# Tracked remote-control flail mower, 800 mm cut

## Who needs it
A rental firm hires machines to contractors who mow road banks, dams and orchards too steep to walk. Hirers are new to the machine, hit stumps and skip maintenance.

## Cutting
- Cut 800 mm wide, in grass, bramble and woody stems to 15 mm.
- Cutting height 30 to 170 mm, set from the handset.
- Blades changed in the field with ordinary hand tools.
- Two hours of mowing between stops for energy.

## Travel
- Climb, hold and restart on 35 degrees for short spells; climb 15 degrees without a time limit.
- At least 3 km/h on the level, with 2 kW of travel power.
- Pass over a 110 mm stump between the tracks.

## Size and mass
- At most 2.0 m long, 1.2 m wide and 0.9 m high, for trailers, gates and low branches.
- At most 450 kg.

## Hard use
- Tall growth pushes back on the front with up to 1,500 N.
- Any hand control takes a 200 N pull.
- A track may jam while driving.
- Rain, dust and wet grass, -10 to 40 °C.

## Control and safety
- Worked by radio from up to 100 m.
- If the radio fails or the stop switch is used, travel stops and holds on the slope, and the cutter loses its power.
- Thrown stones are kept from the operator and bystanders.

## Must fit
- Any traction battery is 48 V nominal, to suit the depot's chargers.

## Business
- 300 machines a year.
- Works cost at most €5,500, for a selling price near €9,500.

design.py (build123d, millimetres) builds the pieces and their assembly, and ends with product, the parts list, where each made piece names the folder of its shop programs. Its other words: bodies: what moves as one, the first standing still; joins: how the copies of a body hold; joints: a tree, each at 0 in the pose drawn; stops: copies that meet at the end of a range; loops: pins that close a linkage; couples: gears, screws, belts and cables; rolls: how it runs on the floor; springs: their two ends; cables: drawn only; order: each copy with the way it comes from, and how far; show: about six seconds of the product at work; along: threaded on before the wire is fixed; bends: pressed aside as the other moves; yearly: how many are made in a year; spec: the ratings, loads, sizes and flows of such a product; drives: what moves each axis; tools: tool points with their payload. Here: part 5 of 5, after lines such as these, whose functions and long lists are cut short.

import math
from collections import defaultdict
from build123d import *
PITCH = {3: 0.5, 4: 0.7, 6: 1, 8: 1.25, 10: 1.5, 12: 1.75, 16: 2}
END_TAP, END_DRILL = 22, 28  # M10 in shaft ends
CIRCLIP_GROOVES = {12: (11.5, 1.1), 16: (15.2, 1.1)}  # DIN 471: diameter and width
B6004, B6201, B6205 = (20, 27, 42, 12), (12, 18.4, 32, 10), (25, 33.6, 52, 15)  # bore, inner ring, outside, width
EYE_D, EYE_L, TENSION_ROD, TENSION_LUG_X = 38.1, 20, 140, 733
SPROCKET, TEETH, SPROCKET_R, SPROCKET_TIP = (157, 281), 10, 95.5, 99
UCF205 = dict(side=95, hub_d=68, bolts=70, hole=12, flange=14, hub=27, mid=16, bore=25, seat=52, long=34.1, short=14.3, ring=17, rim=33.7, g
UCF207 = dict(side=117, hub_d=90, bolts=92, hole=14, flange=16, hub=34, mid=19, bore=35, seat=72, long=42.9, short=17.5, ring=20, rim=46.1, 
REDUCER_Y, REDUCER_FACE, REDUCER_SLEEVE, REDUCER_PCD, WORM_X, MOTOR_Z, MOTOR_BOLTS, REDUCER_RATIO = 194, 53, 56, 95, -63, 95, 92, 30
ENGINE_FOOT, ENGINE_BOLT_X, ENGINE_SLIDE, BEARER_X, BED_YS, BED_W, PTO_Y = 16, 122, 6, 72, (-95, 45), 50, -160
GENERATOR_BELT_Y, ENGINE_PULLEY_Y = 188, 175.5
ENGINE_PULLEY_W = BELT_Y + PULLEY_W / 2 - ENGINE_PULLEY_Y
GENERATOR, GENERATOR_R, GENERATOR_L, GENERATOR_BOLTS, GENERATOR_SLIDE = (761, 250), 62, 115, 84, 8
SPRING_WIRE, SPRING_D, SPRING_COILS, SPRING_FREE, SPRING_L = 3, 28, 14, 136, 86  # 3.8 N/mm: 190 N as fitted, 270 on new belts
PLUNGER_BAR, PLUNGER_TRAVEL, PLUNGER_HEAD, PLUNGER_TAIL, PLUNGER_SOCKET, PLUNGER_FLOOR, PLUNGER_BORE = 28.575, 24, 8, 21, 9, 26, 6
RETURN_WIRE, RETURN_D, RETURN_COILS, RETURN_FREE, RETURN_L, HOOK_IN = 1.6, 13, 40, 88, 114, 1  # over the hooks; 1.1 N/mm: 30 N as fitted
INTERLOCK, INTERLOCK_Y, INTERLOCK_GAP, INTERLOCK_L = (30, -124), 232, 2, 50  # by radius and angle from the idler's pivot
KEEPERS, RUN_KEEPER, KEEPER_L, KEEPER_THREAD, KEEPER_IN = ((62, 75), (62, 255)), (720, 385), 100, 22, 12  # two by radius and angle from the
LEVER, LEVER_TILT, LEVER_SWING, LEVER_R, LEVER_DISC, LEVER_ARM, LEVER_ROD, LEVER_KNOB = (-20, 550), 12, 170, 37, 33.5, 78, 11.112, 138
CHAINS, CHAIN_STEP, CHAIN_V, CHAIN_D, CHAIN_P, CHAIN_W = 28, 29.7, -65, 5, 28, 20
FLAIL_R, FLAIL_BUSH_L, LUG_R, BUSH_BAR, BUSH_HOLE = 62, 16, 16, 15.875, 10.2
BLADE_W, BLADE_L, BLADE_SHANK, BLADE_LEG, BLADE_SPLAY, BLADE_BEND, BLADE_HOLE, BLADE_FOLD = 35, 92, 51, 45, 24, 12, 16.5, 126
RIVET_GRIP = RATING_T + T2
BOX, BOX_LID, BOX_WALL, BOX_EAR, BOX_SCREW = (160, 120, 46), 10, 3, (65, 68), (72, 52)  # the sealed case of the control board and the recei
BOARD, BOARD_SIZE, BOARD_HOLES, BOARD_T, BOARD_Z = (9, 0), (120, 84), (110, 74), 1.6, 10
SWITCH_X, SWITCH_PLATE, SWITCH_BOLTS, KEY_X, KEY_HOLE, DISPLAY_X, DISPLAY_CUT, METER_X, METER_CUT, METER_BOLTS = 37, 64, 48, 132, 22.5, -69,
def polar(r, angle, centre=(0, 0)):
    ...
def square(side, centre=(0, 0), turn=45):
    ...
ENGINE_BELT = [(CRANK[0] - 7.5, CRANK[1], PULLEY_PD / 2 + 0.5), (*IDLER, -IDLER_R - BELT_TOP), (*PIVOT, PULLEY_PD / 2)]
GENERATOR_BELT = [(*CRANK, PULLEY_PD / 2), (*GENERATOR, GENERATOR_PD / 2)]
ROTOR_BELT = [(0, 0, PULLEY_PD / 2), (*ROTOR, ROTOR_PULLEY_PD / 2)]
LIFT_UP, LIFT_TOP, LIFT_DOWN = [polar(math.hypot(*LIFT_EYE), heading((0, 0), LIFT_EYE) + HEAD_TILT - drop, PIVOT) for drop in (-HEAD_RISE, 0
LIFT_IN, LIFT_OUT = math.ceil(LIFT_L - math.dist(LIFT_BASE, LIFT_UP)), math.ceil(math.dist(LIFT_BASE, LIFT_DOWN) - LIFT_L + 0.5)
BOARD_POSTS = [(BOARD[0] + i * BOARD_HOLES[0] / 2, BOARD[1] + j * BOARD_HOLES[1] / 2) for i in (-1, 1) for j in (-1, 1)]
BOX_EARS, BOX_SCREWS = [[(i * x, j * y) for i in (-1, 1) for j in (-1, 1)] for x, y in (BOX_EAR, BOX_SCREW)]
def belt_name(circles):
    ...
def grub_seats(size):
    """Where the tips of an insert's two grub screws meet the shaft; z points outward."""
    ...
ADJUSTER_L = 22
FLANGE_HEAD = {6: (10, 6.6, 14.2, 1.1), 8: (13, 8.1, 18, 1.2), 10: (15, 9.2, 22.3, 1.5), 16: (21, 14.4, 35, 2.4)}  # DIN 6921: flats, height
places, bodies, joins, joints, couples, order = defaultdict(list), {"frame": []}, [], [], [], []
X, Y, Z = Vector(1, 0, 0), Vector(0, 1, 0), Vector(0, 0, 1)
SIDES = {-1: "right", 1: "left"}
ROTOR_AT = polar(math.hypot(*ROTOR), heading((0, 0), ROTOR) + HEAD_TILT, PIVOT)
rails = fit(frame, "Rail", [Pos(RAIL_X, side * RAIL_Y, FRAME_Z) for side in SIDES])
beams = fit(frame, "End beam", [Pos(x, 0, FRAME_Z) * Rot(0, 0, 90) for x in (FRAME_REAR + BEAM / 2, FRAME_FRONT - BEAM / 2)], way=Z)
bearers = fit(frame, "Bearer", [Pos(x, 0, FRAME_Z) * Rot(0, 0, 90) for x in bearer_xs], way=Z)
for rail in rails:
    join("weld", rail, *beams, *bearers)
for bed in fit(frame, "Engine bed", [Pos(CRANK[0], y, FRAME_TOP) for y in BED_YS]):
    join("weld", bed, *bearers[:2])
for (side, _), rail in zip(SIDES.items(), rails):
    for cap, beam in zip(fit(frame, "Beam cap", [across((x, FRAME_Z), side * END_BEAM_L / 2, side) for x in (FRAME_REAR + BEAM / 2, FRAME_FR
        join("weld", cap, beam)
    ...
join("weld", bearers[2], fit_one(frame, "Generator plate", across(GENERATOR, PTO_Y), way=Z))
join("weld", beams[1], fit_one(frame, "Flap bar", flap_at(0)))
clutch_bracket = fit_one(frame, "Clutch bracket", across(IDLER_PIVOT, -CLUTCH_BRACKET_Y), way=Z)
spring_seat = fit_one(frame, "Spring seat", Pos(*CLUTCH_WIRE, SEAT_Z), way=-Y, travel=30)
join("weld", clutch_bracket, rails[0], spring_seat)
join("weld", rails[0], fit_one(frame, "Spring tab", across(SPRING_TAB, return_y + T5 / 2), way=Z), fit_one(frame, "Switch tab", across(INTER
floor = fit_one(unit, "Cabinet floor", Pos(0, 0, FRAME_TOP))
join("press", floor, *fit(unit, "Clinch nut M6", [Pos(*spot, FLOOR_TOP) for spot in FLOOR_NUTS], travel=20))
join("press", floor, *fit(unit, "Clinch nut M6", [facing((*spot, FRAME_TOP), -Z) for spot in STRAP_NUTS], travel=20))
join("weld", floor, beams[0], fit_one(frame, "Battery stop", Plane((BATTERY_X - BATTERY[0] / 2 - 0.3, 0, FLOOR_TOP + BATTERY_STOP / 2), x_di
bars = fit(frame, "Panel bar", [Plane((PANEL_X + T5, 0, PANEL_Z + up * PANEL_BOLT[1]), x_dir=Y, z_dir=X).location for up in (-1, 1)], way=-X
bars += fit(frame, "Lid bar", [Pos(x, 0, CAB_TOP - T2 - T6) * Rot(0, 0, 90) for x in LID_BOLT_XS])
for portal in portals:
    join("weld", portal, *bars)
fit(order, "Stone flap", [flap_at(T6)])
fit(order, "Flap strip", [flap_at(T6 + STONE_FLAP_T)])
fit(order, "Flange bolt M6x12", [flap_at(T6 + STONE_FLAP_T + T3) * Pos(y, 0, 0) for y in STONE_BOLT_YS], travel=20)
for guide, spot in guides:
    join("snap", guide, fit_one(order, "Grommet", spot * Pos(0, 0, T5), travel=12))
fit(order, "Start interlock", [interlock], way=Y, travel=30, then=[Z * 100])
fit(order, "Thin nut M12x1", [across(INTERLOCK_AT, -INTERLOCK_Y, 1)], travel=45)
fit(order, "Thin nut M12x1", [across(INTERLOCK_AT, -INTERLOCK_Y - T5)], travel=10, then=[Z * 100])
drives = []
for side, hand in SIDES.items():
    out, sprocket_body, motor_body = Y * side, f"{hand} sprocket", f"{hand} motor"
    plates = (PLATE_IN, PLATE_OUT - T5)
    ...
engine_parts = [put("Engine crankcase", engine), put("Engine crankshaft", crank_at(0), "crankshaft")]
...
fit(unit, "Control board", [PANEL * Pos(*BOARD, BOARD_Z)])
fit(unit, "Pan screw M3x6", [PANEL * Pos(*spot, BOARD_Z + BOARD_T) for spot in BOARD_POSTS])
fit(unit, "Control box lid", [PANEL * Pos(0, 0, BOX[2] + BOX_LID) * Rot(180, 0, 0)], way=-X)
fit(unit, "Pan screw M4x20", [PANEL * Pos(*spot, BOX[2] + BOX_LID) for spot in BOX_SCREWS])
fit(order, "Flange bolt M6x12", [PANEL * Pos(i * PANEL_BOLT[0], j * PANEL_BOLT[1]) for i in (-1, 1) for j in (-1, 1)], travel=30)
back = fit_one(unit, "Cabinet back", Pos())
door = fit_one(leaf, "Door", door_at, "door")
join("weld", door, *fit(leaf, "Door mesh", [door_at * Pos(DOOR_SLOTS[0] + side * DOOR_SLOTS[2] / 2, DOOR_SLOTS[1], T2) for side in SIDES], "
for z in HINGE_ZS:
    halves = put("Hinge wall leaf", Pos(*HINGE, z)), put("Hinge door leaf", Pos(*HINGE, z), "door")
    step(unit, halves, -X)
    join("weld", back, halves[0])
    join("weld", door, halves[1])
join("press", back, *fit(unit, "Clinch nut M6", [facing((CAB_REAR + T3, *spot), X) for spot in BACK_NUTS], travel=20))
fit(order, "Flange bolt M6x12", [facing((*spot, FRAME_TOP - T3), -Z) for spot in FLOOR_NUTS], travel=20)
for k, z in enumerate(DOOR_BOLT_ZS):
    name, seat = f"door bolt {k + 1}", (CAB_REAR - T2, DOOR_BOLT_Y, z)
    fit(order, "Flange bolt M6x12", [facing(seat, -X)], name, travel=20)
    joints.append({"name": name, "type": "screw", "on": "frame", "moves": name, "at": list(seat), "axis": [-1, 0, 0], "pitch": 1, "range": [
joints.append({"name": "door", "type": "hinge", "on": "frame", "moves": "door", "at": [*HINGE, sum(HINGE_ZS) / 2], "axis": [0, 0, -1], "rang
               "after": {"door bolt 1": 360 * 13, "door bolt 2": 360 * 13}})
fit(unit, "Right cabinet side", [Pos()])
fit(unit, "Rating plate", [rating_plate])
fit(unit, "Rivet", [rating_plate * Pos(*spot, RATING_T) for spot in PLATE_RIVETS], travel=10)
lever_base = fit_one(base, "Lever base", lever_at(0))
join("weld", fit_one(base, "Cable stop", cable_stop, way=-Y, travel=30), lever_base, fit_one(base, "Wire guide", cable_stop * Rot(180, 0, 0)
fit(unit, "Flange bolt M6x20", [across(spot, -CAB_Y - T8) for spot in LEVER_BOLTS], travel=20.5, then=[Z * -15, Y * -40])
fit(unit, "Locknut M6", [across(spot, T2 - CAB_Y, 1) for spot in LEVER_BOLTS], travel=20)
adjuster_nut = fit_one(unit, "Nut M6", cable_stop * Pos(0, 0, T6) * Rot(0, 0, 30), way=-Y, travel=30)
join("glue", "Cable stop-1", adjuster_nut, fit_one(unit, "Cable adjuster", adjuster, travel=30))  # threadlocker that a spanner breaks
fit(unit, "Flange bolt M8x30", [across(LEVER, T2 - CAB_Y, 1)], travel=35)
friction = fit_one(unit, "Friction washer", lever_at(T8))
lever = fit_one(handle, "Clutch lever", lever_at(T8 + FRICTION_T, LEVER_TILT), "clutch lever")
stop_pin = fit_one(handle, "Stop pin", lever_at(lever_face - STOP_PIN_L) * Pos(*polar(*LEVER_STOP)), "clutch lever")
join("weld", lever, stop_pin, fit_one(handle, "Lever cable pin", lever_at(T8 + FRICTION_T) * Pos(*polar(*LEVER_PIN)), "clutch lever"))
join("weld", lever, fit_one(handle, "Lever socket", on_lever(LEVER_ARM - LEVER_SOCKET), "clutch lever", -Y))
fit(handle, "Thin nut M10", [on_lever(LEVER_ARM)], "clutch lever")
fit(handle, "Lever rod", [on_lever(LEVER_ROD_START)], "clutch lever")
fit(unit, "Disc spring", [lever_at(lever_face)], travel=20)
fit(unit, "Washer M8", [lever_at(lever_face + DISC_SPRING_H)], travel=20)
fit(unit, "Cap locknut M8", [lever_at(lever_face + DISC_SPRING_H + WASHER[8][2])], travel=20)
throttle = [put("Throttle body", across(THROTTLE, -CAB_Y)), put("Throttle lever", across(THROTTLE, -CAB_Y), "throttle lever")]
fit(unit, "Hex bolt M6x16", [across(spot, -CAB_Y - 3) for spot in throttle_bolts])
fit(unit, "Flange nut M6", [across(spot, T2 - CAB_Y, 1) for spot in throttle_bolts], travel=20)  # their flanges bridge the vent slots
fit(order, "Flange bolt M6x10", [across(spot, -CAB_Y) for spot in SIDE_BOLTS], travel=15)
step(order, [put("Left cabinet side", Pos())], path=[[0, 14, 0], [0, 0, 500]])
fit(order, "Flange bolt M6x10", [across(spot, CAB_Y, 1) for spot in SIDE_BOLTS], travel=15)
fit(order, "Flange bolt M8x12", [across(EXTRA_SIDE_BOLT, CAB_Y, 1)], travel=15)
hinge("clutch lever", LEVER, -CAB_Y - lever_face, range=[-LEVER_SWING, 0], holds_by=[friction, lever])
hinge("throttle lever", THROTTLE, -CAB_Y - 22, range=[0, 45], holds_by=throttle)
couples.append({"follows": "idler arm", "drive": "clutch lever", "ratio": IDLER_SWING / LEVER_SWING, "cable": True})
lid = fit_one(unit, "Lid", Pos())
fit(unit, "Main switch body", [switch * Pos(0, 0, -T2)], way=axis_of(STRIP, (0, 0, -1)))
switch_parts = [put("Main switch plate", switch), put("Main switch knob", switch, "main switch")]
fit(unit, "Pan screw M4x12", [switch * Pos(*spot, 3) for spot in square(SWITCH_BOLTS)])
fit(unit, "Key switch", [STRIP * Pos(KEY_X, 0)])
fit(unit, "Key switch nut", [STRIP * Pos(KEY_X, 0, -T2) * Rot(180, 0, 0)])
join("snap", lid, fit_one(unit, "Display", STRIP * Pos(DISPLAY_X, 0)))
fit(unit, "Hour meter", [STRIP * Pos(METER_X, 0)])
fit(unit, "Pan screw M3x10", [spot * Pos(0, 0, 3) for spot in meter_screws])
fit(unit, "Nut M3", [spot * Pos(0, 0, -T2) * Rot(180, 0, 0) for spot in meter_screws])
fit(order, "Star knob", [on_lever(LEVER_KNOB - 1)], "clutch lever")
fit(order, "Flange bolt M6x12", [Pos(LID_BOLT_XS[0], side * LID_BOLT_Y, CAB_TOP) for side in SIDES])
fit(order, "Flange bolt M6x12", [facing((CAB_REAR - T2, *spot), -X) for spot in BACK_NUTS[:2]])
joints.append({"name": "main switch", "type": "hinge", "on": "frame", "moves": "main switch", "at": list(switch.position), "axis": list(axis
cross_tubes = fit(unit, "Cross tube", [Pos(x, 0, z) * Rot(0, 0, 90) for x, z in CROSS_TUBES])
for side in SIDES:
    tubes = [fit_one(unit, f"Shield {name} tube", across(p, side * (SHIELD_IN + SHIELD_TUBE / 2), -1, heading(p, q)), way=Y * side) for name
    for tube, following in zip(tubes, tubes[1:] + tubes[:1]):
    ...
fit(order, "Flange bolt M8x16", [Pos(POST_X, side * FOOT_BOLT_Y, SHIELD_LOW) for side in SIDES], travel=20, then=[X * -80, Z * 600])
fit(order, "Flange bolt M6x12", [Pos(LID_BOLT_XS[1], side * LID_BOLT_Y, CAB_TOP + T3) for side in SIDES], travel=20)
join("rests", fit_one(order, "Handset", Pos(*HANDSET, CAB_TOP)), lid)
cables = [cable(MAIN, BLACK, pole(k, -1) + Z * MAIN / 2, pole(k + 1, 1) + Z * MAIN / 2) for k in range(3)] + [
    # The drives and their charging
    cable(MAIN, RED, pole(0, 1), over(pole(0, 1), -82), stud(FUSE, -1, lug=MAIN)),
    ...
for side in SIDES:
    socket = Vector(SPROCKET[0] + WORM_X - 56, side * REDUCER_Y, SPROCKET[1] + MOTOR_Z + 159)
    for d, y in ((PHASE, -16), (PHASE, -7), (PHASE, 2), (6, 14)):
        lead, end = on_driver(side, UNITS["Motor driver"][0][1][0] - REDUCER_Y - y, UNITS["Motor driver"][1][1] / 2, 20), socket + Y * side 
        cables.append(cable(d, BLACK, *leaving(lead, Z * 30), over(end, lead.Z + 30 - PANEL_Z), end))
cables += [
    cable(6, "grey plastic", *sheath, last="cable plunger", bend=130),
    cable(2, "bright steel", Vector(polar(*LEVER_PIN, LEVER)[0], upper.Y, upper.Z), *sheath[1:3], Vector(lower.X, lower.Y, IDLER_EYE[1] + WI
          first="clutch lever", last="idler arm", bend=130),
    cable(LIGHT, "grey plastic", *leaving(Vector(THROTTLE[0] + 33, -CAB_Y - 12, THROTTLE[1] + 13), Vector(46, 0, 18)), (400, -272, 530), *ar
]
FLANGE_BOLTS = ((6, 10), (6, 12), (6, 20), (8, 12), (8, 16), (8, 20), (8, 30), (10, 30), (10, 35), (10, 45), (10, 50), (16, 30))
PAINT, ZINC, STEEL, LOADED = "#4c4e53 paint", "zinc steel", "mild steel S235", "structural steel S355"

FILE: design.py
MADE = {
    (STEEL, PAINT): """Rail, End beam, Bearer, Post, Beam cap, Frame boss, Post cap, Engine bed, Tower foot, Tower gusset, Lift lug, Generator plate, Cable guide, Clutch bracket, Spring seat,
        Flap bar, Flap strip, Spring tab, Switch tab, Cable stop, Wire guide, Right outer plate, Left outer plate, Doubler, Drive tube, Reducer flange, Tension lug, Idler arm, Idler boss,
        Lever base, Lever socket, Side plate, Skid, Head arm, Lift ear, Chain flap, Push sheet, Push rib, Push upright,
        Guard face, Guard rim, Guard tab, Guard back, Shield, Shield front tube, Shield brow tube, Shield top tube, Shield slope tube, Shield rear tube,
        Shield lower tube, Cross tube, Shield foot, Shield tab, Cabinet portal, Lid bar, Panel bar, Cabinet floor, Cabinet back, Door, Right cabinet side,
        Left cabinet side, Lid, Battery strap, Battery stop""",
    (LOADED, PAINT): "Tower, Right inner plate, Left inner plate, Hood, Hood backing, Lift plate, Push tube, Clutch lever, Idler pin, Idler cable pin, Lever cable pin, Stop pin",
    (LOADED, "black paint"): "Rotor tube, Rotor plug, Flail lug",
    (LOADED, ZINC): "Wheel hub, Jackshaft trunnion, Stub trunnion",
    (STEEL, ZINC): "End washer, Axle spacer, Idler roller, Lock sleeve",
    (STEEL, "blackened steel"): "Tension eye",
    ("steel C45", "blackened steel"): "Flail bush",
    ("alloy steel 42CrMo4", ZINC): "Lever rod",
    ("brass C360", "brass"): "Cable plunger",
    ("spring steel", ZINC): "Clutch spring, Return spring",
    ("aluminium 6061-T6", "aluminium"): "Board plate",
    ("steel DC01", "#c3d2dc zinc steel"): "Wheel dish",
    ("steel C45", ZINC): "Axle, Lift pin, Sprocket shaft, Sprocket hub, Jackshaft, Drive stub, Idle stub",
    ("cast iron", "phosphated steel"): "Engine pulley, Jackshaft pulley, Rotor pulley",
    ("wear steel 450 HB", "#2e2c2a paint"): "Sprocket, Straight blade, Bent blade",
    ("phosphor bronze", "bronze"): "Pivot bush, Idler bush",
    ("acetal (POM)", "black plastic"): "Top roller",
    ("aluminium 5052-H32", "#26282b paint"): "Rating plate",
    ("FR4", "green plastic"): "Control board",
}


def bought(name, material, finish, grams, threads=(), **more):
    listed = [{"male": male, "d": d, "pitch": PITCH.get(d, 1), "from": list(start), "to": list(end)} for male, d, start, end in threads]
    return {"bought": name, "material": material, "finish": finish, "grams": grams, **({"threads": listed} if listed else {}), **more}


def flange_bolt(d, length):
    flats, height, _, _ = FLANGE_HEAD[d]
    grams = round(7.85e-3 * (0.87 * flats**2 * height + 0.7 * d**2 * length), 1)
    return bought(f"serrated hex flange bolt M{d} x {length}, class 8.8, zinc plated, DIN 6921", "steel, class 8.8", "#c9bf94 zinc steel" if d == 6 else ZINC, grams, [(True, d, (0, 0, -PITCH[d]), (0, 0, -length))])


def ball_bearing(name, size, grams, play=""):
    sold = f"sealed ball bearing {name}-2RS{play}, {size[0]} x {size[2]} x {size[3]}"
    return {f"Bearing {name} {part} ring": bought(sold, "bearing steel 100Cr6", "bright steel", mass) for part, mass in zip(("inner", "outer"), grams)}


def flange_unit(name, size, grams):
    sold, (d, length) = f"four-bolt flange bearing {name} for a {size['bore']} shaft, its grub screws listed apart", size["grub"]
    grubs = [(False, d, seat.position, (seat * Pos(0, 0, (size["rim"] - size["bore"]) / 2)).position) for seat in grub_seats(size)]
    return {
        f"{name} housing": bought(sold, "cast iron", "#2f5240 paint", grams[0]),
        f"{name} outer ring": bought(sold, "bearing steel 100Cr6 with rubber seals", "bright steel", grams[1]),
        f"{name} inner ring": bought(sold, "bearing steel 100Cr6", "bright steel", grams[2], grubs),
        f"Grub screw M{d}x{length}": {"bought": f"ISO4026 M{d}x{length}"},
    }


ENGINE = "air-cooled diesel motor 192F, 498 cc, 8.6 kW at 3400 rpm, 12 V starter and fuel valve, 5.5 l tank, 25 mm keyed shaft"
REDUCER = f"worm reducer NMRV063, {REDUCER_RATIO}:1, 25 mm hollow output, oil filled"
MOTOR = "brushless motor 48 V 1000 W 3000 rpm, 110 frame, with Hall sensors and 48 V spring-applied brake of 8 N m"
DYNAMO = "permanent-magnet generator 56 V 2 kW with pulley"
CYLINDER = f"electro-hydraulic lift cylinder 12 V 130 W, 5 kN, 12 mm/s, stroke {LIFT_IN + LIFT_OUT}, with lock valve and end stops"
CHAIN = "link chain 5 x 28, 5 links, zinc-plated"
SWITCH = "rotary main and emergency switch 63 A, 2 poles, red and yellow, plate 64 x 64"
KEY_SWITCH = "key switch 22 mm 12 V 10 A with rubber cap"
THROTTLE_UNIT = "friction throttle lever for a Bowden cable"
BUTT_HINGE = "weld-on steel butt hinge 56 x 44"
BOUGHT = {
    "Track": bought("rubber track 150 x 60 x 38, an endless belt with steel cords and cores", "rubber", "#2b2b2c rubber", 11500, flexible=True),
    "Engine belt": bought(belt_name(ENGINE_BELT), "rubber", "black rubber", 215, flexible=True),
    "Generator belt": bought(belt_name(GENERATOR_BELT), "rubber", "black rubber", 160, flexible=True),
    "Rotor belt": bought(belt_name(ROTOR_BELT), "rubber", "black rubber", 170, flexible=True),
    **flange_unit("UCF205", UCF205, (640, 105, 86)),
    **flange_unit("UCF207", UCF207, (1020, 264, 216)),
    "Reducer case": bought(REDUCER, "aluminium", "aluminium", 3700, [(False, 8, (x + WORM_X, y, MOTOR_Z), (x + WORM_X, y, MOTOR_Z - 12)) for x, y in square(MOTOR_BOLTS)] + [
        (False, 8, (x, side * REDUCER_FACE, z), (x, side * (REDUCER_FACE - 15), z)) for side in SIDES for x, z in square(REDUCER_PCD / math.sqrt(2), turn=0)]),
    "Reducer wheel": bought(REDUCER, "phosphor bronze", "bronze", 1800),
    "Reducer worm": bought(REDUCER, "steel", "bright steel", 700),
    "Motor case": bought(MOTOR, "aluminium", "black paint", 4400),
    "Motor rotor": bought(MOTOR, "steel", "bright steel", 1600),
    "Engine crankcase": bought(ENGINE, "aluminium", "aluminium", 23000, [(False, 8, (x, PTO_Y, z), (x, PTO_Y + KEEPER_IN + 4, z)) for x, z in [polar(*spot) for spot in KEEPERS]]),
    "Engine crankshaft": bought(ENGINE, "steel", "bright steel", 14000, [(False, 10, (0, 0, ENGINE_PULLEY_Y + ENGINE_PULLEY_W - 1), (0, 0, ENGINE_PULLEY_Y + ENGINE_PULLEY_W - 1 - END_TAP))]),
    "Engine cowl": bought(ENGINE, "steel", "#b3202a paint", 3000),
    "Engine tank": bought(ENGINE, "steel", "#b3202a paint", 5500),
    "Engine silencer": bought(ENGINE, "steel", "#38393b paint", 2500),
    "Engine air cleaner": bought(ENGINE, "steel", "#2a2b2e paint", 1300),
    "Engine starter": bought(ENGINE, "steel", "#8d9898 paint", 3200),
    "Generator case": bought(DYNAMO, "aluminium", "#2f6f78 paint", 4300, [(False, 8, (*spot, 0), (*spot, -17)) for spot in square(GENERATOR_BOLTS)]),
    "Generator rotor": bought(DYNAMO, "steel", "bright steel", 2400),
    "Lift barrel": bought(CYLINDER, "steel", "black paint", 6000),
    "Lift rod": bought(CYLINDER, "steel", "chrome", 950),
    "Chain top link": bought(CHAIN, "mild steel", ZINC, 12),
    "Chain tail": bought(CHAIN, "mild steel", ZINC, 49),
    "Battery": bought("sealed lead-acid battery 12 V 20 Ah, 300 A for 5 s, 181 x 77 x 167", "abs", "black plastic", 6000),
    "Motor driver": bought("brushless motor driver 48 V, 75 A peak, potted to IP67, pulse input, Hall feedback, 48 V brake output", "aluminium", "aluminium", 800),
    "Contactor": bought("sealed DC contactor 48 V 200 A, coil 12 V 8 W", "pa6", "black plastic", 450),
    "Fuse holder": bought("three-way fuse holder 58 V with bolt-down fuses of 150 A, 50 A and 5 A", "pa6", "black plastic", 160),
    "Starter fuse holder": bought("four-way fuse holder 32 V with bolt-down fuses of 200 A, 25 A, 10 A and 5 A", "pa6", "black plastic", 170),
    "Relay block": bought("block of three sealed 12 V 40 A changeover relays", "pa6", "black plastic", 150),
    "Converter": bought("potted DC converter 48 V to 13.8 V, limited to 6 A, common minus", "aluminium", "aluminium", 200),
    "Regulator": bought("potted three-phase rectifier and charge regulator 56 V 35 A, battery current limited to 6 A", "aluminium", "aluminium", 700),
    "Battery sensor": bought("the charge regulator's Hall current and temperature sensor, 200 A, with a 19 mm cable bush as its window", "pa6", "black plastic", 45),
    "Control box": bought("flanged enclosure 160 x 120 x 56, IP65, with brass inserts and eight M12 cable glands", "abs", "grey plastic", 260,
                          [(False, 3, (*spot, BOARD_Z), (*spot, BOARD_Z - 6)) for spot in BOARD_POSTS] + [(False, 4, (*spot, BOX[2]), (*spot, BOX[2] - 12)) for spot in BOX_SCREWS]),
    "Control box lid": bought("lid for the enclosure 160 x 120, with its foamed-in gasket", "abs", "grey plastic", 80),
    "Receiver": bought("radio receiver 2.4 GHz, 7 channels, 5 V, range 400 m, with a lead-out aerial", "abs", "black plastic", 18),
    "Handset": bought("radio handset 2.4 GHz, 7 channels, with its own cells", "abs", "white plastic", 600),
    "Main switch plate": bought(SWITCH, "abs", "#f0c020 plastic", 35),
    "Main switch knob": bought(SWITCH, "pa6", "#e03a2c plastic", 20),
    "Main switch body": bought(SWITCH, "pa6", "black plastic", 190, [(False, 4, (*spot, 0), (*spot, -12)) for spot in square(SWITCH_BOLTS)]),
    "Key switch": bought(KEY_SWITCH, "zinc", "black plastic", 90, [(True, 22, (0, 0, 0), (0, 0, -40))]),
    "Key switch nut": bought(KEY_SWITCH, "zinc", ZINC, 8, [(False, 22, (0, 0, 0), (0, 0, 5))]),
    "Display": bought("snap-in battery voltmeter 48 V", "abs", "#aeb6bd plastic", 30),
    "Hour meter": bought("hour meter 12 V", "abs", "black plastic", 35),
    "Throttle body": bought(THROTTLE_UNIT, "pa6", "black plastic", 40),
    "Throttle lever": bought(THROTTLE_UNIT, "steel", "black paint", 35),
    "Cable adjuster": bought("Bowden cable adjuster M6", "brass", "brass", 7, [(True, 6, (0, 0, 0), (0, 0, -ADJUSTER_L))]),
    "Star knob": bought("star knob 40, M8 threaded bush, with a raised cap", "pa6", "black plastic", 26, [(False, 8, (0, 0, 0), (0, 0, 14))]),
    "Hinge wall leaf": bought(BUTT_HINGE, "mild steel", PAINT, 38),
    "Hinge door leaf": bought(BUTT_HINGE, "mild steel", PAINT, 25),
    "Door mesh": bought("perforated steel sheet, 3.8 square holes at 5, cut to 136 x 213", "mild steel", PAINT, 100),
    "Grommet": bought("rubber grommet for a 25 mm hole, 25 x 19, 4.8 mm panel", "rubber", "black rubber", 4, flexible=True),
    "Strap pad": bought("self-adhesive EPDM foam tape 25 x 3", "foam", "black rubber", 4),
    "Stone flap": bought("rubber sheet 4 mm with a fabric ply, cut to 540 x 122 and punched", "rubber", "black rubber", 330, flexible=True),
    "Tube plug": bought("ribbed tube end plug for tube dia. 25.4 x 3", "HDPE", "black plastic", 4),
    "Friction washer": bought("friction washer 40 x 8.3 x 4 of moulded brake lining, friction 0.4", "bakelite", "dark grey plastic", 9),
    "Key 8x7x32": bought("parallel key DIN6885 A 8 x 7 x 32, steel C45", "steel C45", "bright steel", 13),
    "Key 8x7x50": bought("parallel key DIN6885 A 8 x 7 x 50, steel C45", "steel C45", "bright steel", 21),
    "Flange nut M6": bought("serrated flange nut M6, class 8, zinc plated, DIN 6923", "steel, class 8", ZINC, 3.8, [(False, 6, (0, 0, 0), (0, 0, 6))]),
    "Shim ring": bought("shim ring DIN 988 63 x 80 x 2", "steel", "bright steel", 30),
    "Belt keeper": bought(f"hex bolt M8 x {KEEPER_L} with a plain shank, class 8.8, zinc plated, ISO 4014", "steel, class 8.8", ZINC, 45, [(True, 8, (0, 0, KEEPER_THREAD - KEEPER_L), (0, 0, -KEEPER_L))]),
    "Cap locknut M8": bought("domed cap nut M8 with a nylon ring, zinc plated, DIN 986", "steel", ZINC, 7, [(False, 8, (0, 0, 0), (0, 0, 11))]),
    "Start interlock": {**bought("inductive proximity switch M12 x 1, flush, 4 mm range, two-wire, 12 V 200 mA, normally open, IP67", "brass", "nickel", 28),
                        "threads": [{"male": True, "d": 12, "pitch": 1, "from": [0, 0, 0], "to": [0, 0, -INTERLOCK_L]}]},
    "Thin nut M12x1": {"bought": "ISO4035 M12x1"},
    "Rivet": {"bought": f"RIVET 3x{RIVET_GRIP:g}"},
    "Dowel 6x16": {"bought": "ISO2338 6x16"},
    **{f"Circlip {d}": bought(f"external circlip DIN471 {d} x 1", "spring steel", "phosphated steel", 0.7, flexible=True) for d in CIRCLIP_GROOVES},
    "Disc spring": bought("disc spring DIN 2093 A, 16 x 8.2 x 0.9, 1010 N", "spring steel 51CrV4", "phosphated, dark grey", 1),
    **{f"Flange bolt M{d}x{length}": flange_bolt(d, length) for d, length in FLANGE_BOLTS},
    **ball_bearing("6004", B6004, (22, 47)),
    **ball_bearing("6201", B6201, (11, 26)),
    **ball_bearing("6205", B6205, (42, 86), " C3"),
    "Hex bolt M10x25": bought("hex bolt M10 x 25, class 8.8, zinc plated, with a thread-locking patch", "steel, class 8.8", ZINC, 25, [(True, 10, (0, 0, -PITCH[10]), (0, 0, -25))]),
    **{f"Hex bolt {size}": {"bought": f"ISO4017 {size}"} for size in ("M6x16", "M10x45", "M12x45")},
    **{f"Pan screw {size}": {"bought": f"ISO7045 {size}"} for size in ("M3x6", "M3x10", "M4x8", "M4x12", "M4x20")},
    **{f"Locknut M{d}": {"bought": f"ISO7040 M{d}"} for d in (6, 8, 10, 12, 16)},
    **{f"Nut M{d}": {"bought": f"ISO4032 M{d}"} for d in (3, 6, 8, 10)},
    "Thin nut M10": {"bought": "ISO4035 M10"},
    **{f"Washer M{d}": {"bought": f"ISO7089 M{d}"} for d in (8, 10, 12, 16)},
    **{f"Cap screw {size}": {"bought": f"ISO4762 {size}"} for size in ("M6x20", "M8x20", "M8x25", "M10x25")},
    "Tension rod": {"bought": f"ROD M10x{TENSION_ROD}"},
    "Clinch nut M6": {"bought": "CLINCH M6"},
}
pieces = {name: {"folder": name.lower().replace(" ", "_"), "material": material, "finish": finish}
          for (material, finish), names in MADE.items() for name in [n.strip() for n in names.split(",")]}

swing_out = {name: swing for name, (_, _, swing) in blade_hinges.items()}
hang = lambda drop: {f"chain {k + 1}": -drop for k in range(CHAINS)}
drive = lambda turn: {"left sprocket": turn, "right sprocket": turn, "roll": round(math.radians(turn) * SPROCKET_R)}

product = {
    "name": "Tracked radio-controlled flail mower",
    "yearly": 300,
    "pieces": {**pieces, **BOUGHT},
    "bodies": bodies,
    "joins": joins,
    "joints": joints,
    "stops": [
        *[{"joint": "clutch lever", "at": at, "between": [stop_pin, lever_base]} for at in (0, -LEVER_SWING)],
        {"joint": "cable plunger", "at": 0, "between": [plunger_nut, spring_seat]},
        {"joint": "cable plunger", "at": PLUNGER_TRAVEL, "between": [plunger, spring_seat]},
    ],
    "springs": [{"copy": clutch_spring, "from": ["frame", list(on_seat.position)], "to": ["cable plunger", list(on_seat.position + Z * SPRING_L)]},
                {"copy": return_spring, "from": ["frame", list(return_at.position)], "to": ["idler arm", list(return_at.position + X * RETURN_L)]}],
    "bends": [[belt, roller] for belt in engine_belts],
    "loops": [{"between": ["lift rod", "head"], "at": [LIFT_TOP[0], 0, LIFT_TOP[1]], "axis": [0, 1, 0]}],
    "couples": couples,
    "drives": drives,
    "tools": [{"on": hood, "at": [ROTOR_AT[0], 0, ROTOR_AT[1] - FLAIL_R - BLADE_L], "payload_kg": 0}],  # where the blades cut; the head carries nothing
    "rolls": {"along": [1, 0, 0], "wheels": []},  # it runs on its tracks, and steers by driving them at different speeds
    "cables": cables,
    "order": order,
    "show": [
        {"move": {"crankshaft": -475, **swing_out}, "seconds": 0.6},
        {"move": {"head": 30, "crankshaft": -1425, **hang(30)}, "seconds": 1.2},
        {"move": {"crankshaft": -3325, **drive(360)}, "seconds": 2, "steady": True},
        {"move": {"head": 0, "crankshaft": -4275, **drive(432), **hang(0)}, "seconds": 1.2},
        {"move": {"crankshaft": -4750, **drive(216)}, "seconds": 1.2},
    ],
    "spec": {
        "grams": 390000,
        "size": [1700, 1040, 760],
        "volts": 48,
        "watts": 2000,
        "loads": [
            *[{"joint": f"{hand} sprocket", "newton_metres": 225} for hand in SIDES.values()],  # a track that is blocked while it runs
            {"joint": "rotor", "newton_metres": 37},
            {"joint": "clutch lever", "newtons": 200},
            {"on": "Push sheet-1", "newtons": 1500, "way": [-1, 0, 0]},
        ],
    },
}
